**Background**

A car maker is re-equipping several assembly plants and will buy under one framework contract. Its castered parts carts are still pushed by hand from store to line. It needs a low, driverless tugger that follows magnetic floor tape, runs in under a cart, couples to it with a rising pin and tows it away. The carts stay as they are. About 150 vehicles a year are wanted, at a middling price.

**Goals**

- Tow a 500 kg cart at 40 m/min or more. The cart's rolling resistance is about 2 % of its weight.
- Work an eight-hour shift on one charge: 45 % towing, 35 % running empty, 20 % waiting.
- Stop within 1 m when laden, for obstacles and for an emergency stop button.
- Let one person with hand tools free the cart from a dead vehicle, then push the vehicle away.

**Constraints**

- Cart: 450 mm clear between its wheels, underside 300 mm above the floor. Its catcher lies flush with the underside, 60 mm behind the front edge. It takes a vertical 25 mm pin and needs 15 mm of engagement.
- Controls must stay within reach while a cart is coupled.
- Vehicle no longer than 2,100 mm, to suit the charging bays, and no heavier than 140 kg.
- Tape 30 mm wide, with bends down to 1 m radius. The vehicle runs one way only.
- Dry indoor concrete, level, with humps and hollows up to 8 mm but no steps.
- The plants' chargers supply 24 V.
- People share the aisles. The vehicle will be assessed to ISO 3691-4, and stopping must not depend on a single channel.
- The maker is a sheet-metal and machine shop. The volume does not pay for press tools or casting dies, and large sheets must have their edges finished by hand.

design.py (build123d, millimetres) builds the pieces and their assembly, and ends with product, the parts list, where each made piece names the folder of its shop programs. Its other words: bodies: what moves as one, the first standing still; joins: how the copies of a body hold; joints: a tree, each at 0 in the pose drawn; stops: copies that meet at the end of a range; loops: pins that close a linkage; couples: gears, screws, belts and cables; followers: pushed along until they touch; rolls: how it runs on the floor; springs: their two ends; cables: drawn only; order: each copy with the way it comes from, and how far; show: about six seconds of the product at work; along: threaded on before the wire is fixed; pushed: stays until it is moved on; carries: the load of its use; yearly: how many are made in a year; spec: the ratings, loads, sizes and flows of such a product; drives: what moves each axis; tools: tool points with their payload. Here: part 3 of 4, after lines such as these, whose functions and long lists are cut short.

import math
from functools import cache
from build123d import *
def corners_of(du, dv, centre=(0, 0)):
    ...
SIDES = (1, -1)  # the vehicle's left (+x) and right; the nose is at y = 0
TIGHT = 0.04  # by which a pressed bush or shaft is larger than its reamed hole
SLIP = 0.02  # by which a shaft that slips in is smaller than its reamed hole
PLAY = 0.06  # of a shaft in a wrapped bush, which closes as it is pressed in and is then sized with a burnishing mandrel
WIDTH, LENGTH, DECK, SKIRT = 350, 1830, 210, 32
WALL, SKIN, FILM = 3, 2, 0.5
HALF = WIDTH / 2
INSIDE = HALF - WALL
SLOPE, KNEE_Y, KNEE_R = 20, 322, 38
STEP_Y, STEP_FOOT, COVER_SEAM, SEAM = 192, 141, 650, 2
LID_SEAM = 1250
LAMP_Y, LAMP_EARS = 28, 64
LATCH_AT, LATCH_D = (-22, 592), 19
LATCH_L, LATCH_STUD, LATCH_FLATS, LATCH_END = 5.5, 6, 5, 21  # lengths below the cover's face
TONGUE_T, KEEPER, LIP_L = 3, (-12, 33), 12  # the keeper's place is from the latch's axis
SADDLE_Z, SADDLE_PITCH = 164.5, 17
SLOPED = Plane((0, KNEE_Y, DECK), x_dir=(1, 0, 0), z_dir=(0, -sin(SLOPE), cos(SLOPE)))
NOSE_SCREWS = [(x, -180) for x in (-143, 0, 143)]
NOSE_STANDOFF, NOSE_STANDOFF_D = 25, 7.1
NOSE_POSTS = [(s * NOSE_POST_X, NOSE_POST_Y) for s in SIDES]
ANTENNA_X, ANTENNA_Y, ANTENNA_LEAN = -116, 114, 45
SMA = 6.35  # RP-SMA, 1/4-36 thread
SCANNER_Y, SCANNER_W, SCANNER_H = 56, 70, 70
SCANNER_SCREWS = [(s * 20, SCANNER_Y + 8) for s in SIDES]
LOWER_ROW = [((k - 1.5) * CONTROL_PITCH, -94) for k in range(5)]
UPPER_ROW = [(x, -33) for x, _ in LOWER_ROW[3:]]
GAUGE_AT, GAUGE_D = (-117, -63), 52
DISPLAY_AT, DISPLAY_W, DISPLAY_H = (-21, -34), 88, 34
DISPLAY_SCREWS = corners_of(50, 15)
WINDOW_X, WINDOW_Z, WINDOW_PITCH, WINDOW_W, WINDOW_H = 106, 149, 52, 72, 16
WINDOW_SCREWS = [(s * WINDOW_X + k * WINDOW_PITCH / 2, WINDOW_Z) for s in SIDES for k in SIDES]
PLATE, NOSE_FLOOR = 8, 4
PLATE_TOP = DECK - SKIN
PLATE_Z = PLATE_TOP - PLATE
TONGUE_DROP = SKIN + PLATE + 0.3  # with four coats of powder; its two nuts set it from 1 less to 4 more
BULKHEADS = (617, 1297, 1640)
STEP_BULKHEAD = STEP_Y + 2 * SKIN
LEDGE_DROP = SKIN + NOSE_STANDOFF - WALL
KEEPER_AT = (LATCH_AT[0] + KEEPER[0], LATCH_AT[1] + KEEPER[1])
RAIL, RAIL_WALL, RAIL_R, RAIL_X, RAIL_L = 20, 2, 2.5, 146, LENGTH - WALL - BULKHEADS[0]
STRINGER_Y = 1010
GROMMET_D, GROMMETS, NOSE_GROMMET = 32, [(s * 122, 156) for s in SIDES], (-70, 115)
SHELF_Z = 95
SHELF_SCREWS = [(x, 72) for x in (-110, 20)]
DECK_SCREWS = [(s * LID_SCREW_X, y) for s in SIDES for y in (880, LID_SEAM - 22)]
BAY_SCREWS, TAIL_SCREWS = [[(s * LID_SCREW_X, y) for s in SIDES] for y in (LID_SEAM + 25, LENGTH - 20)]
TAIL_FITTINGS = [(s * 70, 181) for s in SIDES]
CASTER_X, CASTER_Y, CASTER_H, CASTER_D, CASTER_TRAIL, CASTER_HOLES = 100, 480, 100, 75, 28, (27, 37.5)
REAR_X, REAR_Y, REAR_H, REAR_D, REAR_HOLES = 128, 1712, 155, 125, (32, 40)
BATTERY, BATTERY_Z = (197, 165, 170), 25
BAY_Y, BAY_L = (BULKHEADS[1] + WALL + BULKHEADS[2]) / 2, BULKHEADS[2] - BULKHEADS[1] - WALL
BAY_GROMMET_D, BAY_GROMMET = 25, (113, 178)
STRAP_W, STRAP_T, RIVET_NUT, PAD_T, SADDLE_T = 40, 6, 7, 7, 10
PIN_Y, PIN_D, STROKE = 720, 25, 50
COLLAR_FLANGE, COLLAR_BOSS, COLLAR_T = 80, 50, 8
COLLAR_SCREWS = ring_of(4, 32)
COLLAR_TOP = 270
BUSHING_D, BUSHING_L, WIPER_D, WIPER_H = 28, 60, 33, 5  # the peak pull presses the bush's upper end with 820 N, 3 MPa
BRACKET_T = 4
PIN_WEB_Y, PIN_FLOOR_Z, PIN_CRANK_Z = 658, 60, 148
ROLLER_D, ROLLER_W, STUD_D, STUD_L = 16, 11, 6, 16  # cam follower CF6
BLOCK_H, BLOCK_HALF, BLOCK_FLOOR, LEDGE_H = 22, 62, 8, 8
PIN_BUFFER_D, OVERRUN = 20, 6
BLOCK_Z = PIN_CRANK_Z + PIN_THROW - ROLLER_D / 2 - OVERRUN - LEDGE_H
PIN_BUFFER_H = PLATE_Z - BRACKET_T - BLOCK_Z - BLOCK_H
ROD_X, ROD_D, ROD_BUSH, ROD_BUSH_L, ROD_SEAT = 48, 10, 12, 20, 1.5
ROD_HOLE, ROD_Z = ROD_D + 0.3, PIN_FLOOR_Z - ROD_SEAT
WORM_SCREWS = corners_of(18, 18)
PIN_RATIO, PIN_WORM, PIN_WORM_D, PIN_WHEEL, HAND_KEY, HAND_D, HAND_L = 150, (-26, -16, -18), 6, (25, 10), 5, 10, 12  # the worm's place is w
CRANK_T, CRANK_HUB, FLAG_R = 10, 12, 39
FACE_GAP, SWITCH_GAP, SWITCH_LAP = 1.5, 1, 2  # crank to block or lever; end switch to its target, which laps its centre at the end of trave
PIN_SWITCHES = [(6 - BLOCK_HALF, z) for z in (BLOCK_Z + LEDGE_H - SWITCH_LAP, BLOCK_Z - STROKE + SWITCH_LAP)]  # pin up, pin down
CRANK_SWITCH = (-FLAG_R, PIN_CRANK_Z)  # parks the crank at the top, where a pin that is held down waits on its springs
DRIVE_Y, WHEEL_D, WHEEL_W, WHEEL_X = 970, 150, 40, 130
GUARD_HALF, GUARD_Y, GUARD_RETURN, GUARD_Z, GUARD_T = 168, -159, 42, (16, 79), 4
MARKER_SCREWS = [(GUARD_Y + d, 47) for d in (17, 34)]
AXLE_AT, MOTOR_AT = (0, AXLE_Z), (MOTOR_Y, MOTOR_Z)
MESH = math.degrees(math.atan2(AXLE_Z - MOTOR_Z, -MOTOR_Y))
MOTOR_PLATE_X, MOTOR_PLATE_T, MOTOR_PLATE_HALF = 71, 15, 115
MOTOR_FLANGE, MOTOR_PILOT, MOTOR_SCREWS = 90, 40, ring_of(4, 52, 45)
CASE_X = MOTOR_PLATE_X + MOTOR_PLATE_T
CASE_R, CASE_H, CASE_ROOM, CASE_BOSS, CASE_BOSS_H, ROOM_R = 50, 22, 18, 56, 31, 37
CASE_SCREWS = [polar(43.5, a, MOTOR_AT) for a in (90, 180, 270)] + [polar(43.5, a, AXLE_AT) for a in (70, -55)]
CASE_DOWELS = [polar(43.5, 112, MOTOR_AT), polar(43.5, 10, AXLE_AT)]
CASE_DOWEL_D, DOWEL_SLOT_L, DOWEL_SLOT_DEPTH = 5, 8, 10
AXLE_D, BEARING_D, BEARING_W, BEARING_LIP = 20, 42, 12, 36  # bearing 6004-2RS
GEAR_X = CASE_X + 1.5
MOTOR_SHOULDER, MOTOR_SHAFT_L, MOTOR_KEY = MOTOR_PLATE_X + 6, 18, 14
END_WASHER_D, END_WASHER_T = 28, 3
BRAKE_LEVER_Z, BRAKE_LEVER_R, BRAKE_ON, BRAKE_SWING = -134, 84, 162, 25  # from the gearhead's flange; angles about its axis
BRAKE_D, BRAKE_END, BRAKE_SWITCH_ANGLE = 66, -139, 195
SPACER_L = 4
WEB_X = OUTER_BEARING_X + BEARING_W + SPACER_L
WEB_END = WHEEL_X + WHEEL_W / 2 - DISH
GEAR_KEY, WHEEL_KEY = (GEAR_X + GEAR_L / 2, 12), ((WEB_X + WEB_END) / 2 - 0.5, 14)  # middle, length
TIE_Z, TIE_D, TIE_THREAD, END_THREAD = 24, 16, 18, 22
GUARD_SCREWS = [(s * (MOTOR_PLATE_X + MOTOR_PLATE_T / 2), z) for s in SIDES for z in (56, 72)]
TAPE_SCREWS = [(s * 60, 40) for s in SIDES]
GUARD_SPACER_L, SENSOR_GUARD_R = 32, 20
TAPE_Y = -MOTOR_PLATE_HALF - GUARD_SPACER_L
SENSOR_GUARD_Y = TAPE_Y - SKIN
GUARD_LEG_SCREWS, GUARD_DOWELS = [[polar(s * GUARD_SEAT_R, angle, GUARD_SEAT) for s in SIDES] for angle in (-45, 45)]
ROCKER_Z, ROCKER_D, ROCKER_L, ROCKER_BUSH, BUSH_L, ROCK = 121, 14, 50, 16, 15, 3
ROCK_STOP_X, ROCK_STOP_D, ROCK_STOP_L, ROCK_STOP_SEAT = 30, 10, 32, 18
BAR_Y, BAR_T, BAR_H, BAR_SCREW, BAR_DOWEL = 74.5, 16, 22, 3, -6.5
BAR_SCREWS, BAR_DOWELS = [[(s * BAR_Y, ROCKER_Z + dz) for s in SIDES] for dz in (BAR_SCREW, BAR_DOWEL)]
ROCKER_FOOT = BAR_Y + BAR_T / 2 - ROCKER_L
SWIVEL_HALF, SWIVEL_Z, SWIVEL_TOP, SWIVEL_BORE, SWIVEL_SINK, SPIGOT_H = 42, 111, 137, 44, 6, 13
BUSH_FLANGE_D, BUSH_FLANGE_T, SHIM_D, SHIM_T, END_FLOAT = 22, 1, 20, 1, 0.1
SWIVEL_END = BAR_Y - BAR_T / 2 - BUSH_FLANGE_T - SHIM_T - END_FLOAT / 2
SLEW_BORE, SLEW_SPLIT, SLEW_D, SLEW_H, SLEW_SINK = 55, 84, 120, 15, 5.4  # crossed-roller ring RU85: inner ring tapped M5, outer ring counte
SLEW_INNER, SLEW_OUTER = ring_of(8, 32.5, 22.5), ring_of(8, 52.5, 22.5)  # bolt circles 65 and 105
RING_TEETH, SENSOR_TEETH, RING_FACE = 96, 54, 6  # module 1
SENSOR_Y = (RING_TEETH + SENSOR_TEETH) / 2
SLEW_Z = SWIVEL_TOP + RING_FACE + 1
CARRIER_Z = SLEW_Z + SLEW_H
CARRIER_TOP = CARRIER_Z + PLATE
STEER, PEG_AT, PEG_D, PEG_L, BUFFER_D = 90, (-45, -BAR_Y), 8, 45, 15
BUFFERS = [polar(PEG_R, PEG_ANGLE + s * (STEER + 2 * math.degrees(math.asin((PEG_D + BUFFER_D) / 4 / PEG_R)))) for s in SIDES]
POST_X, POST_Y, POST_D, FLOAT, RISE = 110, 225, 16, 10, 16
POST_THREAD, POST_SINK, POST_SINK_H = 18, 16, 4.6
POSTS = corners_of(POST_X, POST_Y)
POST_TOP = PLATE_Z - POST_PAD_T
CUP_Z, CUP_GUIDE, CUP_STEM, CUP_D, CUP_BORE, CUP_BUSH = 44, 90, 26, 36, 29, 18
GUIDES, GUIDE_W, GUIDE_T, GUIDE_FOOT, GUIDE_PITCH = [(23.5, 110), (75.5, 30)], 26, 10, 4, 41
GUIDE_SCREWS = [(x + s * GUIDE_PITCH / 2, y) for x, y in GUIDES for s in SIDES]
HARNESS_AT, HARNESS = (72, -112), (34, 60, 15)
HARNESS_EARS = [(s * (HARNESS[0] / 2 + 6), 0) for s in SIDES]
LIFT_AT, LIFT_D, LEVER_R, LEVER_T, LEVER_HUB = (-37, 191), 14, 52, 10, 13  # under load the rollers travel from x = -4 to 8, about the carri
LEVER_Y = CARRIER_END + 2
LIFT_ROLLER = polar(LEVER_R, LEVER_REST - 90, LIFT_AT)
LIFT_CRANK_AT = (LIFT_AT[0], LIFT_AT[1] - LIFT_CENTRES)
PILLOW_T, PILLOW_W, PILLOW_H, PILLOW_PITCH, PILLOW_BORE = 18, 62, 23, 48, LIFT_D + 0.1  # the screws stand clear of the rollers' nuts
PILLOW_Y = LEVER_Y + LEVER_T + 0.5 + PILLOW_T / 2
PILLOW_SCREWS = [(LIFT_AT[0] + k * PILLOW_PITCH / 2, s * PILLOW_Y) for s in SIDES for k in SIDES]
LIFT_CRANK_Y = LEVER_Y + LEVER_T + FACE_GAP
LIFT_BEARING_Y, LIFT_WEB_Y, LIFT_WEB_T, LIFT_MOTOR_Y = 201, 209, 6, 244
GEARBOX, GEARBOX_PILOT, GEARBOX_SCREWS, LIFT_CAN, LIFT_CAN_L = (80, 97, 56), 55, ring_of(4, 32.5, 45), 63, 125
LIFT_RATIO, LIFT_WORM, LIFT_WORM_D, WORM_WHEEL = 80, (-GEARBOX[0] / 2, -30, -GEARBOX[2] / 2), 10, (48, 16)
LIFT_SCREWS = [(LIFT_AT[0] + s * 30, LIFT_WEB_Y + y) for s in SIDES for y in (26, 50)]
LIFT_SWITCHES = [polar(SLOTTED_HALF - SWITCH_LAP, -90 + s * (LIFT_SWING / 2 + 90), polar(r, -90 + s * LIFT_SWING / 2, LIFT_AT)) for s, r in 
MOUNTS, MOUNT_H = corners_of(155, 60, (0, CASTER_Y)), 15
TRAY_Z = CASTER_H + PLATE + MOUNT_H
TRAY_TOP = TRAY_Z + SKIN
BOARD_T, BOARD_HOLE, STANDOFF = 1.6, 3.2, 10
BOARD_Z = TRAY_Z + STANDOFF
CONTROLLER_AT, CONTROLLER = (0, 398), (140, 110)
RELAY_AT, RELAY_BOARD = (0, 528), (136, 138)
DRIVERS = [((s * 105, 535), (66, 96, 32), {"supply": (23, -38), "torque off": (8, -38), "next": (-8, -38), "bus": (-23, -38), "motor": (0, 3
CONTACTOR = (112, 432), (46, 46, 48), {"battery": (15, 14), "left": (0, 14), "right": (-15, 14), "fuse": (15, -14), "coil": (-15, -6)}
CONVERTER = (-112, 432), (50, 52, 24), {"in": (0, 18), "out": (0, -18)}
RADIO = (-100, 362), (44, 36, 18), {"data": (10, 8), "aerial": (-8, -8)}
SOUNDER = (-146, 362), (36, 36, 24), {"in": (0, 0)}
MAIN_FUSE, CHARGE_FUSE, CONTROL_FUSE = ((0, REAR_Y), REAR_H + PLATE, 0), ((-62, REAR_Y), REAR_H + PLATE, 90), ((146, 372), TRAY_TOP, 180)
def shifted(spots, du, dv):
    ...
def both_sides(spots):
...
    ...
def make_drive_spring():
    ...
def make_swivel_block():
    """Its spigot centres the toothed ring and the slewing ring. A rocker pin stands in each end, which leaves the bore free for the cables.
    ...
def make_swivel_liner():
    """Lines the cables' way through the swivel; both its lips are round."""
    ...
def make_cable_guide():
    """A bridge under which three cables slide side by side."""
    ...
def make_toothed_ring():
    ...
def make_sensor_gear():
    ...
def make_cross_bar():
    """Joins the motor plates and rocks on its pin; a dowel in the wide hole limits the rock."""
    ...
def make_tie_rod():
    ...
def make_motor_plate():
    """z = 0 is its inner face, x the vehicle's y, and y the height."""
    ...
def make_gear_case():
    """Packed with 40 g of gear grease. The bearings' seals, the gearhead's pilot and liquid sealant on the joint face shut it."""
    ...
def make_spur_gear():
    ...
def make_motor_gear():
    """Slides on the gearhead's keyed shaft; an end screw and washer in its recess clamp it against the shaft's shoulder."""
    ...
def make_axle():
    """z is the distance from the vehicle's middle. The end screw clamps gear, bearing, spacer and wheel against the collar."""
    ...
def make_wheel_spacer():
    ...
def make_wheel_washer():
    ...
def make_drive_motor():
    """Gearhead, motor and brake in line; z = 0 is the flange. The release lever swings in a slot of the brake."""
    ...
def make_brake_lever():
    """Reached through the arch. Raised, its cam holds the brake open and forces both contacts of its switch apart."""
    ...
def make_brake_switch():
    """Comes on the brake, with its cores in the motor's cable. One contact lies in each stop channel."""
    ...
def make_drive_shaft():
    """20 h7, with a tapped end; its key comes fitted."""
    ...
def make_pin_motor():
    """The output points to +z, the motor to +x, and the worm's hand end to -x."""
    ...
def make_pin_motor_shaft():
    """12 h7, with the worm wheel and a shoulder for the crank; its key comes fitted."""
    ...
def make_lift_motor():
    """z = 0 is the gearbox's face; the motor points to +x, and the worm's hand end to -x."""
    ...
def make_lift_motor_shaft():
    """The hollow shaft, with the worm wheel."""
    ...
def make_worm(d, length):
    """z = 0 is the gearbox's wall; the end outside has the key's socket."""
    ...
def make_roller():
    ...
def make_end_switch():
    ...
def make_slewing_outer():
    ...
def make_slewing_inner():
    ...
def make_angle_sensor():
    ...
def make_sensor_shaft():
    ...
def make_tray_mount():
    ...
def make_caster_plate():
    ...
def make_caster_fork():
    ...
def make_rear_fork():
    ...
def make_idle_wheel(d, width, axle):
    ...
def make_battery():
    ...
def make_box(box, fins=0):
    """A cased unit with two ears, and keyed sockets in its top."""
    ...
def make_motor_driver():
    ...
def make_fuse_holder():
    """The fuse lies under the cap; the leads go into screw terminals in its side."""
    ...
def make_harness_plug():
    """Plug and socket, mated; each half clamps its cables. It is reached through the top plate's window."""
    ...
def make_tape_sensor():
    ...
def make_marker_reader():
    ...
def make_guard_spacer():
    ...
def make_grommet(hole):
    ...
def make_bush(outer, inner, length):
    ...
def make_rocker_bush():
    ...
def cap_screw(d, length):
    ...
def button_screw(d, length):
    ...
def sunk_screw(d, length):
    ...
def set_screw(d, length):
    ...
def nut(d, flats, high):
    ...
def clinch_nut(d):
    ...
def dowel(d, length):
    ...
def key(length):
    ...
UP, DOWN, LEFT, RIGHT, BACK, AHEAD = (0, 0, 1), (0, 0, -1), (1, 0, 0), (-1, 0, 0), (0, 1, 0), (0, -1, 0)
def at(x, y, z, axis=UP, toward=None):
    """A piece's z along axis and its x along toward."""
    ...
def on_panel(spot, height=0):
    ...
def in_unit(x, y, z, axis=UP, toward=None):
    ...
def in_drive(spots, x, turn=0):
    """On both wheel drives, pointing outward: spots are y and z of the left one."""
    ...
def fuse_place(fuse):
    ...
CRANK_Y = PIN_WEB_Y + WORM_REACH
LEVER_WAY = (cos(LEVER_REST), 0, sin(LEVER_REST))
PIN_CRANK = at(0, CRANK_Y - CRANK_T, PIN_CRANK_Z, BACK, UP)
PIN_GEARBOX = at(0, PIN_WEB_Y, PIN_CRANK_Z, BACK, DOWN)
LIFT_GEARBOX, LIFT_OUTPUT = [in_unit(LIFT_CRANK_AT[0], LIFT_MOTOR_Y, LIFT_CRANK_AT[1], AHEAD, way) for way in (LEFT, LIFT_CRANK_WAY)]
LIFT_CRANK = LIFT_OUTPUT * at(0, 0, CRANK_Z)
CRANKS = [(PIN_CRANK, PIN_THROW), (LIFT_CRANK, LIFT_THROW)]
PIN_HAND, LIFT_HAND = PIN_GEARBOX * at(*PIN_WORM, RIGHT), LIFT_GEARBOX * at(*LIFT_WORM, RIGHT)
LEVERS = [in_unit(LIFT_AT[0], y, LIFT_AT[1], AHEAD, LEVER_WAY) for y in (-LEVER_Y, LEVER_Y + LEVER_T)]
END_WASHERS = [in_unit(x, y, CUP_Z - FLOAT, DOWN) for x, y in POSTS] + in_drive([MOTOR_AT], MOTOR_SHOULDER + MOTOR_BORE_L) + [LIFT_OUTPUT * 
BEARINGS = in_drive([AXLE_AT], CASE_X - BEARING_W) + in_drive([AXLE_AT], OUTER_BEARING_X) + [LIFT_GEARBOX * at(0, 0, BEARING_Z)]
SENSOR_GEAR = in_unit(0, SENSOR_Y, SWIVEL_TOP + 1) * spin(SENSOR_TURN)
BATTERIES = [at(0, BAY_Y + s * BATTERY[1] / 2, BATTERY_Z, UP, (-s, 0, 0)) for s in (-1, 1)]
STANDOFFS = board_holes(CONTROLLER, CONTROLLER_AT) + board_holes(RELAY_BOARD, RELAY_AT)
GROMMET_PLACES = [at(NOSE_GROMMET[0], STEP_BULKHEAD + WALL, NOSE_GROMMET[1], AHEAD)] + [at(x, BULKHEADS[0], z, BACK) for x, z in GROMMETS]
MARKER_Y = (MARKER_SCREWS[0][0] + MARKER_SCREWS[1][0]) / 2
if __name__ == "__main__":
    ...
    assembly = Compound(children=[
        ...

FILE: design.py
        *[at(s * RAIL_X, BULKHEADS[0], PLATE_Z - RAIL / 2) * make_rail() for s in SIDES],  # Rail
        *[at(s * (INSIDE + RAIL_X) / 2, y, PLATE_Z - RAIL) * make_stringer() for y in (STRINGER_Y, BAY_Y) for s in SIDES],  # Stringer
        at(0, 0, PLATE_Z) * make_top_plate(),  # Top plate-1
        *[in_unit(x, y, PLATE_Z, DOWN) * make_post_pad() for x, y in POSTS],  # Post pad
        at(0, CASTER_Y, CASTER_H) * make_front_caster_plate(),  # Front caster plate-1
        at(0, REAR_Y, REAR_H) * make_rear_caster_plate(),  # Rear caster plate-1
        at(0, BAY_Y, BATTERY_Z) * make_battery_tray(),  # Battery tray-1
        at(0, LENGTH, 0) * make_tail_wall(),  # Tail wall-1
        *[on_panel(spot, -LEDGE_DROP - WALL) * make_bush(NOSE_STANDOFF_D, 4, NOSE_STANDOFF) for spot in NOSE_SCREWS],  # Nose standoff
        *[at(x, STEP_BULKHEAD + WALL, z, BACK) * clinch_nut(4) for x, z in WINDOW_SCREWS],  # Step nut
        *[at(x, y, PLATE_TOP - WALL, DOWN) * clinch_nut(5) for x, y in TAIL_SCREWS],  # Lid nut
        *[at(s * RAIL_X, BAY_Y, PLATE_Z - 12) * make_bush(RIVET_NUT, 5, 12) for s in SIDES],  # Strap nut
        *[at(0, BAY_Y + s * BAY_L / 2, BATTERY_Z + BATTERY[2] / 2, (0, -s, 0)) * make_bay_liner() for s in (-1, 1)],  # Bay liner
        *[place * make_grommet(GROMMET_D) for place in GROMMET_PLACES],  # Grommet
        *[at(BAY_GROMMET[0], y, BAY_GROMMET[1], BACK) * make_grommet(BAY_GROMMET_D) for y in BULKHEADS[1:]],  # Bay grommet
        *[at(s * INSIDE, PIN_Y, SADDLE_Z, UP, (s, 0, 0)) * make_cable_saddle() for s in SIDES],  # Cable saddle
        *[at(s * HALF, PIN_Y, SADDLE_Z + k * SADDLE_PITCH / 2, (s, 0, 0)) * button_screw(3, 12) for s in SIDES for k in SIDES],  # Saddle screw

        at(0, 0, 0) * make_cover(),  # Cover-1
        at(0, 0, DECK) * make_deck_lid(),  # Deck lid-1
        at(0, 0, DECK) * make_battery_lid(),  # Battery lid-1
        *[at(x, y, DECK) * button_screw(5, 10) for x, y in DECK_SCREWS + BAY_SCREWS + TAIL_SCREWS],  # Lid screw
        on_panel((0, 0)) * make_nose_deck(),  # Nose deck-1
        on_panel((0, 0)) * make_nose_rim(),  # Nose rim-1
        on_panel((0, 0)) * make_nose_band(),  # Nose band-1
        *[at(x, y, SKIRT + NOSE_FLOOR) * make_nose_post() for x, y in NOSE_POSTS],  # Nose post
        *[on_panel(spot) * button_screw(4, 10) for spot in NOSE_SCREWS],  # Nose screw
        *[at(x, y, SKIRT, DOWN) * button_screw(6, 16) for x, y in NOSE_POSTS],  # Nose post screw
        *[on_shoulder(SLOPED, 0, -1, s) * make_panel_band() for s in SIDES],  # Panel band
        *[on_shoulder(level(DECK), KNEE_Y, 1, s) * make_cover_band() for s in SIDES],  # Cover band
        *[on_shoulder(level(DECK), COVER_SEAM + SEAM, 1, s) * make_deck_band() for s in SIDES],  # Deck band
        *[on_shoulder(level(DECK), LID_SEAM + SEAM, 1, s) * make_tail_band() for s in SIDES],  # Tail band
        at(*LATCH_AT, DECK) * make_latch(),  # Latch-1
        at(*LATCH_AT, DECK) * make_latch_spindle(),  # Latch spindle-1
        at(*LATCH_AT, DECK - SKIN, DOWN) * nut(LATCH_D, 22, 3),  # Latch nut-1
        at(*LATCH_AT, DECK - TONGUE_DROP) * make_latch_tongue(),  # Latch tongue-1
        *[at(*LATCH_AT, DECK - TONGUE_DROP - drop, way) * nut(LATCH_STUD, 10, 3) for drop, way in ((0, UP), (TONGUE_T, DOWN))],  # Tongue nut
        at(*KEEPER_AT, PLATE_Z, DOWN) * cap_screw(5, 6),  # Latch keeper-1

        on_panel(LOWER_ROW[0]) * make_bezel(),  # Power bezel-1
        on_panel(LOWER_ROW[0]) * make_lens(),  # Power button-1
        on_panel(LOWER_ROW[1]) * make_bezel(),  # Start bezel-1
        on_panel(LOWER_ROW[1]) * make_lens(),  # Start button-1
        *[on_panel(spot) * make_bezel() for spot in LOWER_ROW[2:4]],  # Selector bezel
        *[on_panel(spot) * make_knob() for spot in LOWER_ROW[2:4]],  # Selector knob
        on_panel(LOWER_ROW[4]) * make_bezel(),  # Stop bezel-1
        on_panel(LOWER_ROW[4]) * make_mushroom(),  # Stop button-1
        *[on_panel(spot) * make_bezel() for spot in UPPER_ROW],  # Route bezel
        *[on_panel(spot) * make_lens(23) for spot in UPPER_ROW],  # Route button
        *[on_panel(spot, -SKIN) * Rotation(180, 0, 0) * make_contact_block() for spot in LOWER_ROW + UPPER_ROW],  # Contact block
        on_panel(GAUGE_AT) * make_gauge(),  # Battery gauge-1
        on_panel(GAUGE_AT, -SKIN - 8) * make_bush(60, GAUGE_D, 8),  # Gauge ring-1
        on_panel(DISPLAY_AT) * make_display(),  # Display-1
        *[on_panel(spot) * button_screw(2.5, 8) for spot in shifted(DISPLAY_SCREWS, *DISPLAY_AT)],  # Display screw
        *[at(s * WINDOW_X, STEP_BULKHEAD, WINDOW_Z, AHEAD) * make_indicator() for s in SIDES],  # Turn lamp
        *[at(x, STEP_BULKHEAD - 3, z, AHEAD) * button_screw(4, 10) for x, z in WINDOW_SCREWS],  # Turn lamp screw
        at(0, LAMP_Y, SKIRT + NOSE_FLOOR) * make_front_lamp(),  # Front lamp-1
        *[at(s * LAMP_EARS, LAMP_Y, SKIRT + NOSE_FLOOR + 2) * button_screw(4, 6) for s in SIDES],  # Front lamp screw
        at(0, 0, 0) * make_nose_shelf(),  # Nose shelf-1
        *[at(x, STEP_BULKHEAD + WALL, z, BACK) * button_screw(5, 8) for x, z in SHELF_SCREWS],  # Shelf screw
        *[at(x, STEP_BULKHEAD - WALL, z, AHEAD) * clinch_nut(5) for x, z in SHELF_SCREWS],  # Shelf nut
        at(0, SCANNER_Y, SHELF_Z) * make_scanner(),  # Scanner-1
        *[at(x, y, SHELF_Z - WALL, DOWN) * button_screw(4, 10) for x, y in SCANNER_SCREWS],  # Scanner screw
        at(ANTENNA_X, ANTENNA_Y, SHELF_Z) * make_antenna(),  # Antenna-1
        at(ANTENNA_X, ANTENNA_Y, SHELF_Z) * make_antenna_socket(),  # Antenna socket-1
        at(ANTENNA_X, ANTENNA_Y, SHELF_Z) * nut(SMA, 8, 2),  # Antenna nut-1

        *[at(s * CASTER_X, CASTER_Y, CASTER_H) * make_caster_plate() for s in SIDES],  # Caster plate
        *[at(s * CASTER_X, CASTER_Y, CASTER_H) * make_caster_fork() for s in SIDES],  # Caster fork
        *[at(s * CASTER_X, CASTER_Y + CASTER_TRAIL, CASTER_D / 2, LEFT) * make_idle_wheel(CASTER_D, 30, 10) for s in SIDES],  # Caster wheel
        *[at(x, y, CASTER_H - 4, DOWN) * cap_screw(8, 12) for s in SIDES for x, y in corners_of(*CASTER_HOLES, (s * CASTER_X, CASTER_Y))],  # Caster screw
        *[at(s * REAR_X, REAR_Y, REAR_H) * make_rear_fork() for s in SIDES],  # Rear fork
        *[at(s * REAR_X, REAR_Y, REAR_D / 2, LEFT) * make_idle_wheel(REAR_D, 38, 12) for s in SIDES],  # Rear wheel
        *[at(x, y, REAR_H - 4, DOWN) * cap_screw(8, 12) for s in SIDES for x, y in corners_of(*REAR_HOLES, (s * REAR_X, REAR_Y))],  # Rear fork screw

        at(0, PIN_Y, PLATE_TOP) * make_collar(),  # Collar-1
        at(0, PIN_Y, PLATE_Z + 0.5) * make_bush(BUSHING_D + TIGHT, PIN_D + PLAY, BUSHING_L),  # Pin bush-1
        at(0, PIN_Y, COLLAR_TOP - WIPER_H) * make_bush(WIPER_D + 0.3, PIN_D, WIPER_H),  # Wiper-1
        *[at(x, PIN_Y + y, PLATE_TOP + COLLAR_T) * cap_screw(6, 25) for x, y in COLLAR_SCREWS],  # Collar screw
        at(0, PIN_Y, 0) * make_pin_bracket(),  # Pin bracket-1
        *[at(x, PIN_Y + y, PLATE_Z - BRACKET_T, DOWN) * clinch_nut(6) for x, y in COLLAR_SCREWS],  # Collar nut
        at(0, PIN_Y, BLOCK_Z + BLOCK_FLOOR) * make_tow_pin(),  # Tow pin-1
        at(0, PIN_Y, BLOCK_Z) * make_pin_block(),  # Pin block-1
        at(0, PIN_Y, BLOCK_Z, DOWN) * cap_screw(8, 25),  # Pin screw-1
        *[at(s * ROD_X, PIN_Y, BLOCK_Z + BLOCK_H - ROD_BUSH_L) * make_bush(ROD_BUSH + TIGHT, ROD_D + 0.08, ROD_BUSH_L) for s in SIDES],  # Rod bush
        *[at(s * ROD_X, PIN_Y, ROD_Z) * make_guide_rod() for s in SIDES],  # Guide rod
        *[at(s * ROD_X, PIN_Y, PIN_FLOOR_Z - BRACKET_T, DOWN) * cap_screw(5, 12) for s in SIDES],  # Rod screw
        *[at(s * ROD_X, PIN_Y, PIN_FLOOR_Z) * make_pin_spring() for s in SIDES],  # Pin spring
        *[at(s * ROD_X, PIN_Y, BLOCK_Z + BLOCK_H) * make_bush(PIN_BUFFER_D, ROD_D - 0.4, PIN_BUFFER_H) for s in SIDES],  # Pin buffer
        PIN_GEARBOX * make_pin_motor(),  # Pin motor-1
        at(0, PIN_WEB_Y, PIN_CRANK_Z, BACK, UP) * make_pin_motor_shaft(),  # Pin motor shaft-1
        PIN_HAND * make_worm(PIN_WORM_D, 50),  # Pin worm-1
        *[at(x, PIN_WEB_Y + BRACKET_T, z, BACK) * button_screw(5, 12) for x, z in shifted(WORM_SCREWS, 0, PIN_CRANK_Z)],  # Pin motor screw
        PIN_CRANK * make_pin_crank(),  # Pin crank-1
        LIFT_CRANK * make_crank(),  # Crank-1
        PIN_CRANK * at(SLIP / 2 - CRANK_HUB, 0, CRANK_T / 2, RIGHT) * set_screw(5, 6),  # Crank set screw-1
        *[place * at(throw, 0, CRANK_T) * make_roller() for place, throw in CRANKS],  # Crank roller
        *[place * at(throw, 0, 0, DOWN) * nut(6, 10, 5.2) for place, throw in CRANKS],  # Crank nut
        *[at(x, CRANK_Y + FACE_GAP - SWITCH_GAP, z, BACK) * make_end_switch() for x, z in PIN_SWITCHES],  # Pin switch
        at(CRANK_SWITCH[0], CRANK_Y - CRANK_T - SWITCH_GAP, CRANK_SWITCH[1], BACK) * make_end_switch(),  # Crank switch-1
        *[at(x, PIN_WEB_Y, z, AHEAD) * nut(8, 13, 4) for x, z in PIN_SWITCHES + [CRANK_SWITCH]],  # Pin switch nut

        in_unit(0, 0, 0) * make_lift_bracket(),  # Lift bracket-1
        *[in_unit(x, y, PLATE_TOP) * sunk_screw(6, 16) for x, y in LIFT_SCREWS],  # Lift bracket screw
        LIFT_GEARBOX * make_lift_motor(),  # Lift motor-1
        LIFT_OUTPUT * make_lift_motor_shaft(),  # Lift motor shaft-1
        LIFT_HAND * make_worm(LIFT_WORM_D, 68),  # Lift worm-1
        *[in_unit(x, LIFT_WEB_Y, z, AHEAD) * button_screw(6, 45) for x, z in shifted(GEARBOX_SCREWS, *LIFT_CRANK_AT)],  # Lift motor screw
        LIFT_GEARBOX * make_crank_housing(),  # Crank housing-1
        LIFT_OUTPUT * make_crank_shaft(),  # Crank shaft-1
        LIFT_OUTPUT * make_crank_key(),  # Crank key-1
        LIFT_CRANK * at(0, -16, CRANK_T / 2, BACK) * dowel(CROSS_PIN, 32),  # Crank pin-1
        *[in_unit(x, LEVER_Y + LEVER_T + SWITCH_GAP, z, AHEAD) * make_end_switch() for x, z in LIFT_SWITCHES],  # Lift switch
        *[in_unit(x, LIFT_WEB_Y + LIFT_WEB_T, z, BACK) * nut(8, 13, 4) for x, z in LIFT_SWITCHES],  # Lift switch nut
        in_unit(LIFT_AT[0], 0, LIFT_AT[1], AHEAD, LEVER_WAY) * make_lift_shaft(),  # Lift shaft-1
        LEVERS[0] * make_lift_lever(),  # Lift lever-1
        LEVERS[1] * make_slotted_lever(),  # Slotted lever-1
        *[place * at(-12, 0, LEVER_T / 2, LEFT) * dowel(CROSS_PIN, 24) for place in LEVERS],  # Lever pin
        *[in_unit(LIFT_ROLLER[0], -s * LEVER_Y, LIFT_ROLLER[1], (0, s, 0)) * make_roller() for s in SIDES],  # Lift roller
        *[in_unit(LIFT_ROLLER[0], -s * (LEVER_Y + LEVER_T), LIFT_ROLLER[1], (0, -s, 0)) * nut(6, 10, 5.2) for s in SIDES],  # Lever nut
        *[in_unit(LIFT_AT[0], s * PILLOW_Y, PLATE_Z) * make_pillow() for s in SIDES],  # Pillow
        *[in_unit(x, y, PLATE_Z - PILLOW_H, DOWN) * cap_screw(6, 30) for x, y in PILLOW_SCREWS],  # Pillow screw

        *[in_unit(x, y, POST_TOP) * make_post() for x, y in POSTS],  # Post
        *[in_unit(x, y, PLATE_TOP - POST_SINK_H) * button_screw(8, 25) for x, y in POSTS],  # Post screw
        *[place * make_end_washer() for place in END_WASHERS],  # End washer
        *[place * at(0, 0, END_WASHER_T) * button_screw(6, 16) for place in END_WASHERS],  # End screw
        *[in_unit(x, y, CUP_Z + CUP_GUIDE) * make_drive_spring() for x, y in POSTS],  # Drive spring
        in_unit(0, 0, CARRIER_Z) * make_carrier(),  # Carrier-1
        *[in_unit(x, y, CUP_Z) * make_spring_cup() for x, y in POSTS],  # Spring cup
        *[in_unit(x, y, z) * make_bush(CUP_BUSH + TIGHT, POST_D + PLAY, BUSH_L) for z in (CUP_Z, CUP_Z + CUP_GUIDE - BUSH_L) for x, y in POSTS],  # Post bush
        *[in_unit(x, y, CARRIER_TOP, DOWN) * dowel(PEG_D, 24) for x, y in BUFFERS],  # Buffer pin
        *[in_unit(x, y, CARRIER_Z, DOWN) * make_bush(BUFFER_D, PEG_D - 0.4, 15) for x, y in BUFFERS],  # Swivel buffer
        in_unit(0, SENSOR_Y, CARRIER_TOP) * make_angle_sensor(),  # Angle sensor-1
        in_unit(0, SENSOR_Y, CARRIER_TOP) * make_sensor_shaft(),  # Sensor shaft-1
        in_unit(0, SENSOR_Y, CARRIER_Z, DOWN) * nut(10, 16, 5),  # Sensor nut-1
        SENSOR_GEAR * make_sensor_gear(),  # Sensor gear-1
        SENSOR_GEAR * at(9, 0, 9.5, LEFT) * set_screw(3, 6),  # Sensor set screw-1
        in_unit(0, 0, SLEW_Z) * make_slewing_outer(),  # Slewing outer ring-1
        in_unit(0, 0, SLEW_Z) * make_slewing_inner(),  # Slewing inner ring-1
        *[in_unit(x, y, SLEW_Z + SLEW_SINK, DOWN) * cap_screw(5, 16) for x, y in SLEW_OUTER],  # Outer ring screw
        *[in_unit(x, y, SWIVEL_Z + SWIVEL_SINK, DOWN) * cap_screw(5, 40) for x, y in SLEW_INNER],  # Inner ring screw
        in_unit(0, 0, SWIVEL_TOP) * make_toothed_ring(),  # Toothed ring-1
        in_unit(0, 0, 0) * make_swivel_block(),  # Swivel block-1
        in_unit(0, 0, 0) * make_swivel_liner(),  # Swivel liner-1
        *[in_unit(x, y, CARRIER_TOP) * make_cable_guide() for x, y in GUIDES],  # Cable guide
        *[in_unit(x, y, CARRIER_TOP + GUIDE_FOOT) * button_screw(4, 10) for x, y in GUIDE_SCREWS],  # Guide screw
        in_unit(*HARNESS_AT, CARRIER_TOP) * make_harness_plug(),  # Harness plug-1
        *[in_unit(x, y, CARRIER_TOP + 2) * button_screw(4, 8) for x, y in shifted(HARNESS_EARS, *HARNESS_AT)],  # Harness screw

        *[in_unit(0, s * ROCKER_FOOT, ROCKER_Z, (0, s, 0)) * dowel(ROCKER_D, ROCKER_L) for s in SIDES],  # Rocker pin
        *[in_unit(ROCK_STOP_X, s * (SWIVEL_END - ROCK_STOP_SEAT), ROCKER_Z, (0, s, 0)) * dowel(ROCK_STOP_D, ROCK_STOP_L) for s in SIDES],  # Rocker stop

        *[in_unit(0, s * BAR_Y, ROCKER_Z) * make_cross_bar() for s in SIDES],  # Cross bar
        *[in_unit(0, s * (BAR_Y - BAR_T / 2), ROCKER_Z, (0, s, 0)) * make_rocker_bush() for s in SIDES],  # Rocker bush
        *[in_unit(0, s * SWIVEL_END, ROCKER_Z, (0, s, 0)) * make_bush(SHIM_D, ROCKER_D + 0.1, SHIM_T) for s in SIDES],  # Thrust shim
        in_unit(*PEG_AT, ROCKER_Z - BAR_H / 2) * dowel(PEG_D, PEG_L),  # Swivel peg-1
        in_unit(0, 0, TIE_Z, LEFT) * make_tie_rod(),  # Tie rod-1
        *[place * make_motor_plate() for place in in_drive([(0, 0)], MOTOR_PLATE_X)],  # Motor plate
        *[place * dowel(4, 16) for place in in_drive(BAR_DOWELS, MOTOR_PLATE_X - 8)],  # Cross bar dowel
        *[place * cap_screw(8, 25) for place in in_drive(BAR_SCREWS, CASE_X)],  # Cross bar screw
        *[place * cap_screw(6, 20) for place in in_drive([(0, TIE_Z)], CASE_X - 7)],  # Tie screw
        *[place * make_drive_motor() for place in in_drive([MOTOR_AT], MOTOR_PLATE_X)],  # Drive motor
        *[place * make_drive_shaft() for place in in_drive([MOTOR_AT], 0, MESH)],  # Drive shaft
        *[place * make_brake_lever() for place in in_drive([MOTOR_AT], MOTOR_PLATE_X + BRAKE_LEVER_Z, BRAKE_ON)],  # Brake lever
        *[place * make_brake_switch() for place in in_drive([MOTOR_AT], MOTOR_PLATE_X, BRAKE_SWITCH_ANGLE)],  # Brake switch
        *[place * cap_screw(6, 20) for place in in_drive(shifted(MOTOR_SCREWS, *MOTOR_AT), CASE_X - 7)],  # Drive motor screw
        *[place * make_motor_gear() for place in in_drive([MOTOR_AT], GEAR_X, MESH)],  # Motor gear
        *[place * make_spur_gear() for place in in_drive([AXLE_AT], GEAR_X, MESH)],  # Spur gear
        *[place * key(GEAR_KEY[1]) for place in in_drive([AXLE_AT], GEAR_KEY[0], MESH)],  # Gear key
        *[place * make_axle() for place in in_drive([AXLE_AT], 0, MESH)],  # Axle
        *[place * make_bush(BEARING_D, 27.1, BEARING_W) for place in BEARINGS],  # Bearing outer ring
        *[place * make_bush(27, AXLE_D, BEARING_W) for place in BEARINGS],  # Bearing inner ring
        *[place * dowel(CASE_DOWEL_D, 20) for place in in_drive(CASE_DOWELS, CASE_X - 12)],  # Case dowel
        *[place * make_gear_case() for place in in_drive([(0, 0)], CASE_X)],  # Gear case
        *[place * cap_screw(5, 30) for place in in_drive(CASE_SCREWS, CASE_X + CASE_H - 6)],  # Case screw
        *[place * make_wheel_spacer() for place in in_drive([AXLE_AT], WEB_X - SPACER_L)],  # Wheel spacer
        *[place * key(WHEEL_KEY[1]) for place in in_drive([AXLE_AT], WHEEL_KEY[0], MESH)],  # Wheel key
        *[place * make_wheel_hub() for place in in_drive([AXLE_AT], WHEEL_X - WHEEL_W / 2, MESH)],  # Wheel hub
        *[place * make_tyre() for place in in_drive([AXLE_AT], WHEEL_X - WHEEL_W / 2, MESH)],  # Tyre
        *[place * make_wheel_washer() for place in in_drive([AXLE_AT], WEB_END)],  # Wheel washer
        *[place * cap_screw(8, 20) for place in in_drive([AXLE_AT], WEB_END + BRACKET_T)],  # Wheel screw
        *[in_unit(x, -MOTOR_PLATE_HALF, z, AHEAD) * make_guard_spacer() for x, z in GUARD_SCREWS],  # Guard spacer
        in_unit(0, 0, 0) * make_sensor_guard(),  # Sensor guard-1
        *[in_unit(x, SENSOR_GUARD_Y, z, AHEAD) * button_screw(5, 10) for x, z in GUARD_SCREWS],  # Guard screw
        in_unit(0, TAPE_Y, TAPE_SCREWS[0][1]) * make_tape_sensor(),  # Tape sensor-1
        *[in_unit(x, SENSOR_GUARD_Y, z, AHEAD) * button_screw(4, 10) for x, z in TAPE_SCREWS],  # Tape sensor screw
        in_unit(0, 0, 0) * make_guard(),  # Guard-1
        in_unit(0, 0, 0) * make_right_guard(),  # Right guard-1
        *[in_unit(x, y, CARRIER_TOP, DOWN) * dowel(4, 16) for x, y in both_sides(GUARD_DOWELS)],  # Guard dowel
        *[in_unit(x, y, CARRIER_Z - GUARD_T, DOWN) * button_screw(5, 10) for x, y in both_sides(GUARD_LEG_SCREWS)],  # Guard leg screw
        in_unit(GUARD_HALF - GUARD_T, MARKER_Y, MARKER_SCREWS[0][1]) * make_marker_reader(),  # Marker reader-1
        *[in_unit(GUARD_HALF, y, z, LEFT) * button_screw(3, 10) for y, z in MARKER_SCREWS],  # Marker screw

        *[at(x, y, TRAY_Z - MOUNT_H) * make_tray_mount() for x, y in MOUNTS],  # Tray mount
        at(0, CASTER_Y, TRAY_Z) * make_electronics_tray(),  # Electronics tray-1
        *[at(x, y, TRAY_TOP) * button_screw(5, 8) for x, y in MOUNTS],  # Tray screw
        *[at(x, y, TRAY_Z) * make_bush(4.2, 3, STANDOFF) for x, y in STANDOFFS],  # Standoff
        at(*CONTROLLER_AT, BOARD_Z) * make_controller_board(),  # Controller board-1
        at(*RELAY_AT, BOARD_Z) * make_relay_board(),  # Relay board-1
        *[at(x, y, BOARD_Z + BOARD_T) * button_screw(3, 6) for x, y in STANDOFFS],  # Board screw
        *[at(x, y, TRAY_Z, DOWN) * clinch_nut(4) for x, y in TRAY_EARS],  # Tray nut
        *[at(*driver[0], TRAY_TOP) * make_motor_driver() for driver in DRIVERS],  # Motor driver
        at(*CONTACTOR[0], TRAY_TOP) * make_box(CONTACTOR),  # Contactor-1
        at(*CONVERTER[0], TRAY_TOP) * make_box(CONVERTER, 5),  # Converter-1
        at(*RADIO[0], TRAY_TOP) * make_box(RADIO),  # Radio-1
        at(*SOUNDER[0], TRAY_TOP) * make_box(SOUNDER),  # Sounder-1
        *[at(x, y, TRAY_TOP + 2) * button_screw(4, 8) for x, y in TRAY_EARS],  # Unit screw
        *[place * make_battery() for place in BATTERIES],  # Battery
        at(0, BAY_Y, PLATE_Z) * make_battery_strap(),  # Battery strap-1
        at(0, BAY_Y, PLATE_Z) * make_battery_pad(),  # Battery pad-1
        *[at(s * RAIL_X, BAY_Y, PLATE_Z + STRAP_T) * sunk_screw(5, 20) for s in SIDES],  # Strap screw
        fuse_place(MAIN_FUSE) * make_fuse_holder(),  # Fuse holder-1
        fuse_place(CHARGE_FUSE) * make_fuse_holder(),  # Charge fuse holder-1
        fuse_place(CONTROL_FUSE) * make_fuse_holder(),  # Control fuse holder-1
        *[at(x, y, REAR_H + PLATE + 2) * button_screw(4, 8) for x, y in TAIL_EARS],  # Fuse holder screw
        at(TAIL_FITTINGS[0][0], LENGTH, TAIL_FITTINGS[0][1], BACK) * make_main_switch(),  # Main switch-1
        at(TAIL_FITTINGS[1][0], LENGTH, TAIL_FITTINGS[1][1], BACK) * make_charge_socket(),  # Charge socket-1
        *[at(x, LENGTH - WALL, z, AHEAD) * nut(22, 27, 5) for x, z in TAIL_FITTINGS],  # Tail nut
    ])


# The product
ORANGE = "#f28c12 paint"
S235, DC01, ALU, SHAFT = "mild steel S235", "steel DC01", "aluminium 6061-T6", "hardened shaft steel"


def made(material, finish, *names):
    return {name: {"folder": name.lower().replace(" ", "_"), "material": material, "finish": finish} for name in names}


def standard(size, *names, **more):
    return {name: {"bought": size, **more} for name in names}


def unit(what, finish, material, grams, *threads):
    return {"bought": what, "finish": finish, "material": material, "grams": grams, **({"threads": list(threads)} if threads else {})}


def thread(male, d, pitch, start, end):
    return {"male": male, "d": d, "pitch": pitch, "from": list(start), "to": list(end)}


def tapped(d, pitch, spots, z0, z1):
    return [thread(False, d, pitch, (x, y, z0), (x, y, z1)) for x, y in spots]


def stud(d, pitch, z0, z1):
    return thread(True, d, pitch, (0, 0, z0), (0, 0, z1))


def operator(bezel, cap, what, finish):
    return {bezel: unit(what, "satin chrome", "zinc", 30, stud(22, 1, -1, -16)), cap: unit(what, finish, "PC", 6)}


def n(name, *numbers):
    """Copies by their numbers; one number alone is a count."""
    return [f"{name}-{k}" for k in (range(1, numbers[0] + 1) if len(numbers) == 1 else numbers)]


def one(*names):
    return [f"{name}-1" for name in names]


def joined(how, firsts, seconds):
    """Pairs in turn; a single second takes them all."""
    return [[a, b, how] for a, b in zip(firsts, seconds * len(firsts) if len(seconds) == 1 else seconds)]


def put(copies, way=None, travel=40, **more):
    step = {"put": [copies] if isinstance(copies, str) else copies, **more}
    return {**step, "from": list(way), "travel": travel} if way else step


def group(name, *steps):
    return {"group": name, "steps": list(steps)}


GEARMOTOR = "brushless motor 24 V 100 W 3000 rpm, geared 30:1, 90 mm flange, with Hall sensors and 0.18 N m spring-applied brake with hand release and two-channel release switch"
PIN_MOTOR = f"self-locking worm gearbox {PIN_RATIO}:1 with motor 24 V 20 W, 20 rpm, 4 N m, and hand drive"
LIFT_MOTOR = f"self-locking worm gearbox size 30, {LIFT_RATIO}:1, hollow shaft, with motor 24 V 40 W, 12 rpm, 15 N m, and hand drive"
CASTER, RIGID_CASTER = "swivel castor 75 x 30, urethane, 120 kg", "rigid castor 125 x 38, urethane, 200 kg"
SLEWING, ANGLE_SENSOR = "sealed crossed-roller slewing bearing RU85, 55 x 120 x 15", "Hall angle sensor 5 V, endless, 6 mm shaft"
BEARING, LATCH = "sealed ball bearing 6004-2RS C3, 20 x 42 x 12", "quarter-turn panel latch 84 x 28, with detents and adjustable grip"

PIECES = {
    **made(S235, ORANGE, "Side plate", "Nose wall", "Nose floor", "Nose ledge", "Front bulkhead", "Bulkhead", "Bay wall", "Rail", "Stringer", "Top plate",
           "Front caster plate", "Rear caster plate", "Battery tray", "Tail wall", "Collar", "Nose post", "Post pad"),
    **made(DC01, ORANGE, "Cover", "Deck lid", "Battery lid", "Nose deck", "Nose rim"),
    **made("PET", "#e8ebe6 plastic", "Nose band", "Panel band", "Cover band", "Deck band", "Tail band"),
    **made("aluminium 5052-H32", ORANGE, "Guard", "Right guard"),
    **made("aluminium 5052-H32", "aluminium", "Electronics tray", "Sensor guard"),
    **made(S235, "zinc steel", "Nose shelf", "Battery strap", "Pin bracket", "Lift bracket", "Carrier", "Spring cup", "Wheel washer", "End washer", "Latch tongue"),
    **made("structural steel S355", "zinc steel", "Lift lever", "Slotted lever"),
    **made("steel C45", "blackened steel", "Crank", "Pin crank", "Lift shaft", "Tie rod", "Wheel spacer"),
    **made("steel C45", "zinc steel", "Wheel hub"),
    **made("alloy steel 42CrMo4", "blackened steel", "Axle", "Spur gear", "Motor gear", "Crank shaft"),
    **made(SHAFT, "steel", "Tow pin", "Guide rod", "Post"),
    **made(ALU, "anodised aluminium", "Pin block", "Swivel block", "Toothed ring", "Cross bar", "Motor plate", "Gear case", "Crank housing"),
    **made("phosphor bronze", "bronze", "Pillow"),
    **made("acetal (POM)", "white plastic", "Sensor gear", "Cable saddle", "Cable guide", "Swivel liner"),
    **made("spring steel", "zinc steel", "Pin spring", "Drive spring"),
    **made("TPU", "#2a2c2a rubber", "Tyre"),
    **made("foam", "black rubber", "Battery pad", "Bay liner"),
    **made("FR4", "green", "Controller board", "Relay board"),

    "Drive motor": unit(GEARMOTOR, "black paint", "aluminium", 2900, *tapped(6, 1, MOTOR_SCREWS, 0, -14)),
    "Drive shaft": unit(GEARMOTOR, "steel", "steel", 150, *tapped(6, 1, [(0, 0)], MOTOR_SHOULDER + MOTOR_SHAFT_L, MOTOR_SHOULDER + MOTOR_SHAFT_L - 16)),
    "Brake lever": unit(GEARMOTOR, "zinc steel", "steel", 70),
    "Brake switch": unit(GEARMOTOR, "black plastic", "PBT-GF30", 8),
    "Bearing outer ring": unit(BEARING, "steel", "steel", 48),
    "Bearing inner ring": unit(BEARING, "steel", "steel", 21),
    "Pin motor": unit(PIN_MOTOR, "zinc steel", "zinc", 560, *tapped(5, 0.8, WORM_SCREWS, 0, -9)),
    "Pin motor shaft": unit(PIN_MOTOR, "steel", "steel", 25),
    "Pin worm": unit(PIN_MOTOR, "steel", "steel", 16),
    "Lift motor": unit(LIFT_MOTOR, "grey paint", "aluminium", 2500, *tapped(6, 1, GEARBOX_SCREWS, 0, -12)),
    "Lift motor shaft": unit(LIFT_MOTOR, "steel", "steel", 320),
    "Lift worm": unit(LIFT_MOTOR, "steel", "steel", 55),
    "Pin buffer": unit("urethane buffer sleeve 10 x 20 x 20, 90 Shore A", "#c8a028 rubber", "TPU", 6),
    **dict.fromkeys(("Crank roller", "Lift roller"), unit("cam follower CF6, needle roller 16 x 11", "steel", "steel", 19, stud(STUD_D, 1, -STUD_L / 2, -STUD_L))),
    **dict.fromkeys(("Pin switch", "Crank switch", "Lift switch"), unit("inductive proximity sensor M8, 12 V, 2 mm on all metals", "nickel", "brass", 15, stud(8, 1, -2, -42))),
    "Slewing outer ring": unit(SLEWING, "steel", "steel", 650),
    "Slewing inner ring": unit(SLEWING, "steel", "steel", 350, *tapped(5, 0.8, SLEW_INNER, 0, SLEW_H)),
    "Angle sensor": unit(ANGLE_SENSOR, "blue plastic", "PBT-GF30", 16, stud(10, 0.75, 0, -14)),
    "Sensor shaft": unit(ANGLE_SENSOR, "steel", "stainless steel", 7),
    "Swivel buffer": unit("rubber sleeve 8 x 15 x 15", "black rubber", "rubber NR", 2),
    **{name: unit(f"hardened dowel pin ISO 8734 {d} x {length}", "steel", "bearing steel 100Cr6", round(0.0061 * d * d * length))
       for name, d, length in (("Rocker pin", ROCKER_D, ROCKER_L), ("Rocker stop", ROCK_STOP_D, ROCK_STOP_L), ("Swivel peg", PEG_D, PEG_L), ("Buffer pin", PEG_D, 24))},
    "Tray mount": unit("rubber mount 15 x 15, M5 stud and M5 socket", "black rubber", "rubber NR", 8, stud(5, 0.8, 0, -PLATE), *tapped(5, 0.8, [(0, 0)], MOUNT_H, MOUNT_H - 7)),
    "Caster plate": unit(CASTER, "zinc steel", "steel", 260),
    "Caster fork": unit(CASTER, "zinc steel", "steel", 260),
    "Caster wheel": unit(CASTER, "#2a2c2a plastic", "PA6", 160),
    "Rear fork": unit(RIGID_CASTER, "zinc steel", "steel", 600),
    "Rear wheel": unit(RIGID_CASTER, "#2a2c2a plastic", "PA6", 650),
    "Pin bush": unit("wrapped PTFE-lined bush 25 x 28 x 60", "bronze", "bronze", 58),
    "Wiper": unit("rod wiper 25 x 33 x 5", "black rubber", "rubber NBR", 3),
    "Rod bush": unit("wrapped PTFE-lined bush 10 x 12 x 20", "bronze", "bronze", 5),
    "Rocker bush": unit("wrapped PTFE-lined flanged bush 14 x 16 x 17, flange 22 x 1", "bronze", "bronze", 7),
    "Thrust shim": unit("hardened shim ring DIN 988 14 x 20 x 1", "steel", "spring steel", 1.2),
    "Post bush": unit("wrapped PTFE-lined bush 16 x 18 x 15", "bronze", "bronze", 6),
    "Gear key": unit("parallel key DIN 6885 A 6 x 6 x 12", "steel", "steel C45", 3),
    "Wheel key": unit("parallel key DIN 6885 A 6 x 6 x 14", "steel", "steel C45", 4),
    "Crank key": unit("parallel key DIN 6885 A 5 x 5 x 40", "steel", "steel C45", 8),
    "Guard spacer": unit(f"hexagon spacer M5 x {GUARD_SPACER_L}, male and female", "brass", "brass", 15, stud(5, 0.8, 0, -7), *tapped(5, 0.8, [(0, 0)], GUARD_SPACER_L, GUARD_SPACER_L - 10)),
    "Grommet": unit("rubber grommet for a 32 hole in 3 mm plate", "black rubber", "rubber EPDM", 4),
    "Bay grommet": unit("rubber grommet for a 25 hole in 3 mm plate", "black rubber", "rubber EPDM", 3),
    "Strap nut": unit("rivet nut M5 x 12, flush head", "zinc steel", "steel", 2, *tapped(5, 0.8, [(0, 0)], 7, 0)),
    "Latch": unit(LATCH, "#e4e8ea paint", "zinc", 60, stud(LATCH_D, 1, -1, -LATCH_L)),
    "Latch spindle": unit(LATCH, "black paint", "zinc", 8, stud(LATCH_STUD, 1, -LATCH_L - 0.8, -LATCH_END)),
    "Latch nut": unit("panel nut M19", "zinc steel", "steel", 3, *tapped(LATCH_D, 1, [(0, 0)], 0, 3)),
    **operator("Power bezel", "Power button", "22 mm push button, white, lit 12 V, two contacts", "#f4f0fa plastic"),
    **operator("Start bezel", "Start button", "22 mm push button, green, lit 12 V, two contacts", "#35e0b0 plastic"),
    **operator("Selector bezel", "Selector knob", "22 mm selector switch, two positions", "black plastic"),
    **operator("Stop bezel", "Stop button", "22 mm emergency stop button, 40 mm head, two channels", "#8c1620 plastic"),
    **operator("Route bezel", "Route button", "22 mm push button, yellow", "#f0c010 plastic"),
    "Contact block": unit("contact block 24 V 3 A with M22 ring nut", "black plastic", "PA6", 25, *tapped(22, 1, [(0, 0)], 0, 16)),
    "Battery gauge": unit("battery gauge 24 V, 52 mm", "black plastic", "ABS", 75, stud(GAUGE_D, 1.5, -1, -20)),
    "Gauge ring": unit("ring nut M52", "black plastic", "PA6", 7, *tapped(GAUGE_D, 1.5, [(0, 0)], 0, 8)),
    "Display": unit("character display 16 x 2, 5 V, I2C, cased", "#4c6462 plastic", "ABS", 60, *tapped(2.5, 0.45, DISPLAY_SCREWS, -SKIN, -SKIN - 7)),
    "Turn lamp": unit("LED marker lamp, red, 12 V 0.5 W", "#d8201c plastic", "PC", 8),
    "Front lamp": unit("LED warning lamp, amber, 12 V 3 W", "#ffd050 plastic", "PC", 70),
    "Scanner": unit("infrared obstacle scanner 24 V 6 W, 180 degrees, 3 m, four areas chosen by two inputs, two stop outputs", "#1c1620 plastic", "PC", 300, *tapped(4, 0.7, shifted(SCANNER_SCREWS, 0, -SCANNER_Y), 0, 9)),
    "Antenna": unit("hinged whip antenna 2.4 GHz, RP-SMA", "black plastic", "ABS", 25, *tapped(SMA, 0.706, [(0, 0)], 2, 9)),
    "Antenna socket": unit("RP-SMA bulkhead socket on a coaxial lead", "brass", "brass", 3.5, stud(SMA, 0.706, -2, 8)),
    "Antenna nut": unit("panel nut 1/4-36", "brass", "brass", 0.4, *tapped(SMA, 0.706, [(0, 0)], 0, 2)),
    "Tape sensor": unit("magnetic guide sensor 12 V 1 W, 160 wide", "black plastic", "ABS", 180, *[thread(False, 4, 0.7, (x, 0, 0), (x, 9, 0)) for x, _ in TAPE_SCREWS]),
    "Marker reader": unit("floor marker sensor 12 V 0.5 W", "black plastic", "ABS", 40, *[thread(False, 3, 0.5, (0, y - MARKER_Y, 0), (-8, y - MARKER_Y, 0)) for y, _ in MARKER_SCREWS]),
    "Motor driver": unit("brushless motor driver 24 V, 7 A rated, 12 A peak, RS-485, two-channel safe torque off, inrush limiter", "black paint", "aluminium", 220),
    "Contactor": unit("two-pole DC contactor 24 V 50 A, with mirror contact", "dark grey plastic", "PBT-GF30", 190),
    "Converter": unit("DC converter 24 V to 12 V 2 A, fused", "aluminium", "aluminium", 110),
    "Radio": unit("radio modem 2.4 GHz, 5 V", "grey plastic", "ABS", 35),
    "Sounder": unit("melody sounder 12 V 1 W", "black plastic", "ABS", 30),
    "Battery": unit("deep-cycle sealed lead battery 12 V 50 Ah", "dark grey plastic", "ABS", 15000),
    **{name: unit(f"fuse holder with {amps} A fuse", "black plastic", "PA6", 50) for name, amps in (("Fuse holder", 30), ("Charge fuse holder", 15), ("Control fuse holder", 7.5))},
    "Harness plug": unit("keyed harness plug and socket, 40 poles, 13 A, with cable clamps", "black plastic", "PA6", 45),
    "Main switch": unit("two-pole battery main switch 24 V 50 A", "red plastic", "PA6", 60, stud(22, 1, -1, -16)),
    "Charge socket": unit("charge socket 24 V 15 A, three touch-proof female contacts, keyed", "nickel", "zinc", 40, stud(22, 1, -1, -16)),
    "Tail nut": unit("ring nut M22", "nickel", "brass", 10, *tapped(22, 1, [(0, 0)], 0, 5)),

    **standard("ISO7380 M2.5x8", "Display screw", finish="blackened steel"),
    **standard("ISO7380 M3x6", "Board screw"),
    **standard("ISO7380 M3x10", "Marker screw", finish="blackened steel"),
    **standard("ISO7380 M3x12", "Saddle screw", finish="blackened steel"),
    **standard("ISO7380 M4x6", "Front lamp screw"),
    **standard("ISO7380 M4x8", "Unit screw", "Fuse holder screw", "Harness screw"),
    **standard("ISO7380 M4x10", "Nose screw", "Turn lamp screw", "Scanner screw", "Tape sensor screw", "Guide screw", finish="blackened steel"),
    **standard("ISO7380 M5x8", "Shelf screw", "Tray screw"),
    **standard("ISO7380 M5x10", "Lid screw", "Guard screw", "Guard leg screw"),
    **standard("ISO7380 M5x12", "Pin motor screw"),
    **standard("ISO7380 M6x16", "End screw", "Nose post screw"),
    **standard("ISO7380 M6x45", "Lift motor screw"),
    **standard("ISO4762 M5x6", "Latch keeper"),
    **standard("ISO4762 M5x12", "Rod screw"),
    **standard("ISO4762 M5x16", "Outer ring screw"),
    **standard("ISO4762 M5x30", "Case screw"),
    **standard("ISO4762 M5x40", "Inner ring screw"),
    **standard("ISO4762 M6x20", "Tie screw", "Drive motor screw"),
    **standard("ISO4762 M6x25", "Collar screw", finish="blackened steel"),
    **standard("ISO4762 M6x30", "Pillow screw"),
    **standard("ISO4762 M8x12", "Caster screw", "Rear fork screw"),
    **standard("ISO4762 M8x20", "Wheel screw"),
    **standard("ISO4762 M8x25", "Cross bar screw", "Pin screw"),
    **standard("ISO10642 M5x20", "Strap screw"),
    **standard("ISO10642 M6x16", "Lift bracket screw"),
    **standard("ISO7380 M8x25", "Post screw"),
    **standard("ISO4026 M3x6", "Sensor set screw"),
    **standard("ISO4026 M5x6", "Crank set screw"),
    **standard("ISO4035 M8x1", "Pin switch nut", "Lift switch nut"),  # this and the next are the fine-pitch nuts that come with the sensors
    **standard("ISO4035 M10x0.75", "Sensor nut"),
    **standard("ISO4035 M6", "Tongue nut"),
    **standard("ISO4032 M6", "Crank nut", "Lever nut"),
    **standard("CLINCH M4", "Tray nut", "Step nut"),
    **standard("CLINCH M5", "Lid nut", "Shelf nut"),
    **standard("CLINCH M6", "Collar nut"),
    **standard("STANDOFF M3x10", "Standoff"),
    **standard("STANDOFF M4x25", "Nose standoff"),
    **standard("ISO2338 4x16", "Cross bar dowel", "Guard dowel"),
    **standard("ISO2338 5x20", "Case dowel"),
    **standard("ISO2338 5x24", "Lever pin"),
    **standard("ISO2338 5x32", "Crank pin"),
}

BODIES = {
    "frame": one("Top plate"),
    "pin": one("Tow pin", "Pin block", "Pin screw") + n("Rod bush", 2),
    "pin crank": one("Pin motor shaft", "Pin crank", "Crank set screw", "Crank roller", "Crank nut"),
    "pin worm": one("Pin worm"),
    "lift crank": one("Lift motor shaft", "Crank shaft", "Crank key", "Crank", "Crank pin") + ["Crank roller-2", "Crank nut-2", "Bearing inner ring-5", "End washer-7", "End screw-7"],
    "lift worm": one("Lift worm"),
    "lift shaft": one("Lift shaft", "Lift lever", "Slotted lever") + n("Lever pin", 2) + n("Lift roller", 2) + n("Lever nut", 2),
    "latch": one("Latch spindle", "Latch tongue") + n("Tongue nut", 2),
    "carrier": one("Carrier", "Angle sensor", "Sensor nut", "Slewing outer ring", "Harness plug", "Guard", "Right guard", "Marker reader") + [copy for name, count in {
        "Spring cup": 4, "Post bush": 8, "Buffer pin": 2, "Swivel buffer": 2, "Outer ring screw": 8, "Cable guide": 2, "Guide screw": 4, "Harness screw": 2,
        "Guard dowel": 4, "Guard leg screw": 4, "Marker screw": 2}.items() for copy in n(name, count)],
    "sensor gear": one("Sensor gear", "Sensor shaft", "Sensor set screw"),
    "swivel": one("Swivel block", "Toothed ring", "Slewing inner ring", "Swivel liner") + n("Rocker pin", 2) + n("Rocker stop", 2) + n("Thrust shim", 2) + n("Inner ring screw", 8),
    "drive unit": one("Swivel peg", "Tie rod", "Sensor guard", "Tape sensor") + [copy for name, count in {
        "Cross bar": 2, "Rocker bush": 2, "Motor plate": 2, "Cross bar screw": 4, "Cross bar dowel": 4, "Tie screw": 2, "Drive motor": 2, "Brake switch": 2, "Drive motor screw": 8, "Bearing outer ring": 4,
        "Case dowel": 4, "Gear case": 2, "Case screw": 10, "Guard spacer": 4, "Guard screw": 4, "Tape sensor screw": 2}.items() for copy in n(name, count)],
}
JOINTS = [
    {"name": "latch", "type": "hinge", "on": "frame", "moves": "latch", "at": [*LATCH_AT, DECK], "axis": DOWN, "range": [0, 90], "holds_by": one("Latch spindle", "Latch")},
    {"name": "pin crank", "type": "hinge", "on": "frame", "moves": "pin crank", "at": [0, CRANK_Y, PIN_CRANK_Z], "axis": BACK},
    {"name": "tow pin", "type": "slide", "on": "frame", "moves": "pin", "at": [0, PIN_Y, DECK], "axis": UP, "range": [-STROKE, 0]},
    {"name": "pin worm", "type": "hinge", "on": "frame", "moves": "pin worm", "at": list(PIN_HAND.position), "axis": UP},
    {"name": "lift crank", "type": "hinge", "on": "frame", "moves": "lift crank", "at": [LIFT_CRANK_AT[0], DRIVE_Y + LIFT_CRANK_Y, LIFT_CRANK_AT[1]], "axis": AHEAD},
    {"name": "lift worm", "type": "hinge", "on": "frame", "moves": "lift worm", "at": list(LIFT_HAND.position), "axis": RIGHT},
    {"name": "lift shaft", "type": "hinge", "on": "frame", "moves": "lift shaft", "at": [LIFT_AT[0], DRIVE_Y, LIFT_AT[1]], "axis": AHEAD},
    {"name": "suspension", "type": "slide", "on": "frame", "moves": "carrier", "at": [0, DRIVE_Y, CARRIER_Z], "axis": UP, "range": [-FLOAT, RISE]},
    {"name": "swivel", "type": "hinge", "on": "carrier", "moves": "swivel", "at": [0, DRIVE_Y, SLEW_Z + SLEW_H / 2], "axis": UP, "range": [-STEER, STEER]},
    {"name": "sensor gear", "type": "hinge", "on": "carrier", "moves": "sensor gear", "at": [0, DRIVE_Y + SENSOR_Y, CARRIER_Z], "axis": UP},
    {"name": "rocker", "type": "hinge", "on": "swivel", "moves": "drive unit", "at": [0, DRIVE_Y, ROCKER_Z], "axis": BACK, "range": [-ROCK, ROCK], "after": {"suspension": FLOAT}},
]
COUPLES = [
    {"follows": "sensor gear", "drive": "swivel", "ratio": -RING_TEETH / SENSOR_TEETH, "between": one("Sensor gear", "Toothed ring")},
    {"follows": "pin worm", "drive": "pin crank", "ratio": PIN_RATIO, "between": one("Pin worm", "Pin motor shaft"), "unit": True},
    {"follows": "lift worm", "drive": "lift crank", "ratio": LIFT_RATIO, "between": one("Lift worm", "Lift motor shaft"), "unit": True},
]
DRIVES = [  # the worm motors have no brake: their worms lock themselves
    {"joint": "pin crank", "by": one("Pin motor", "Pin motor shaft"), "rated": 4, "peak": 8, "speed": 120, "brake": True},
    {"joint": "lift crank", "by": one("Lift motor", "Lift motor shaft"), "rated": 15, "peak": 25, "speed": 72, "brake": True},
]
WHEELS = []
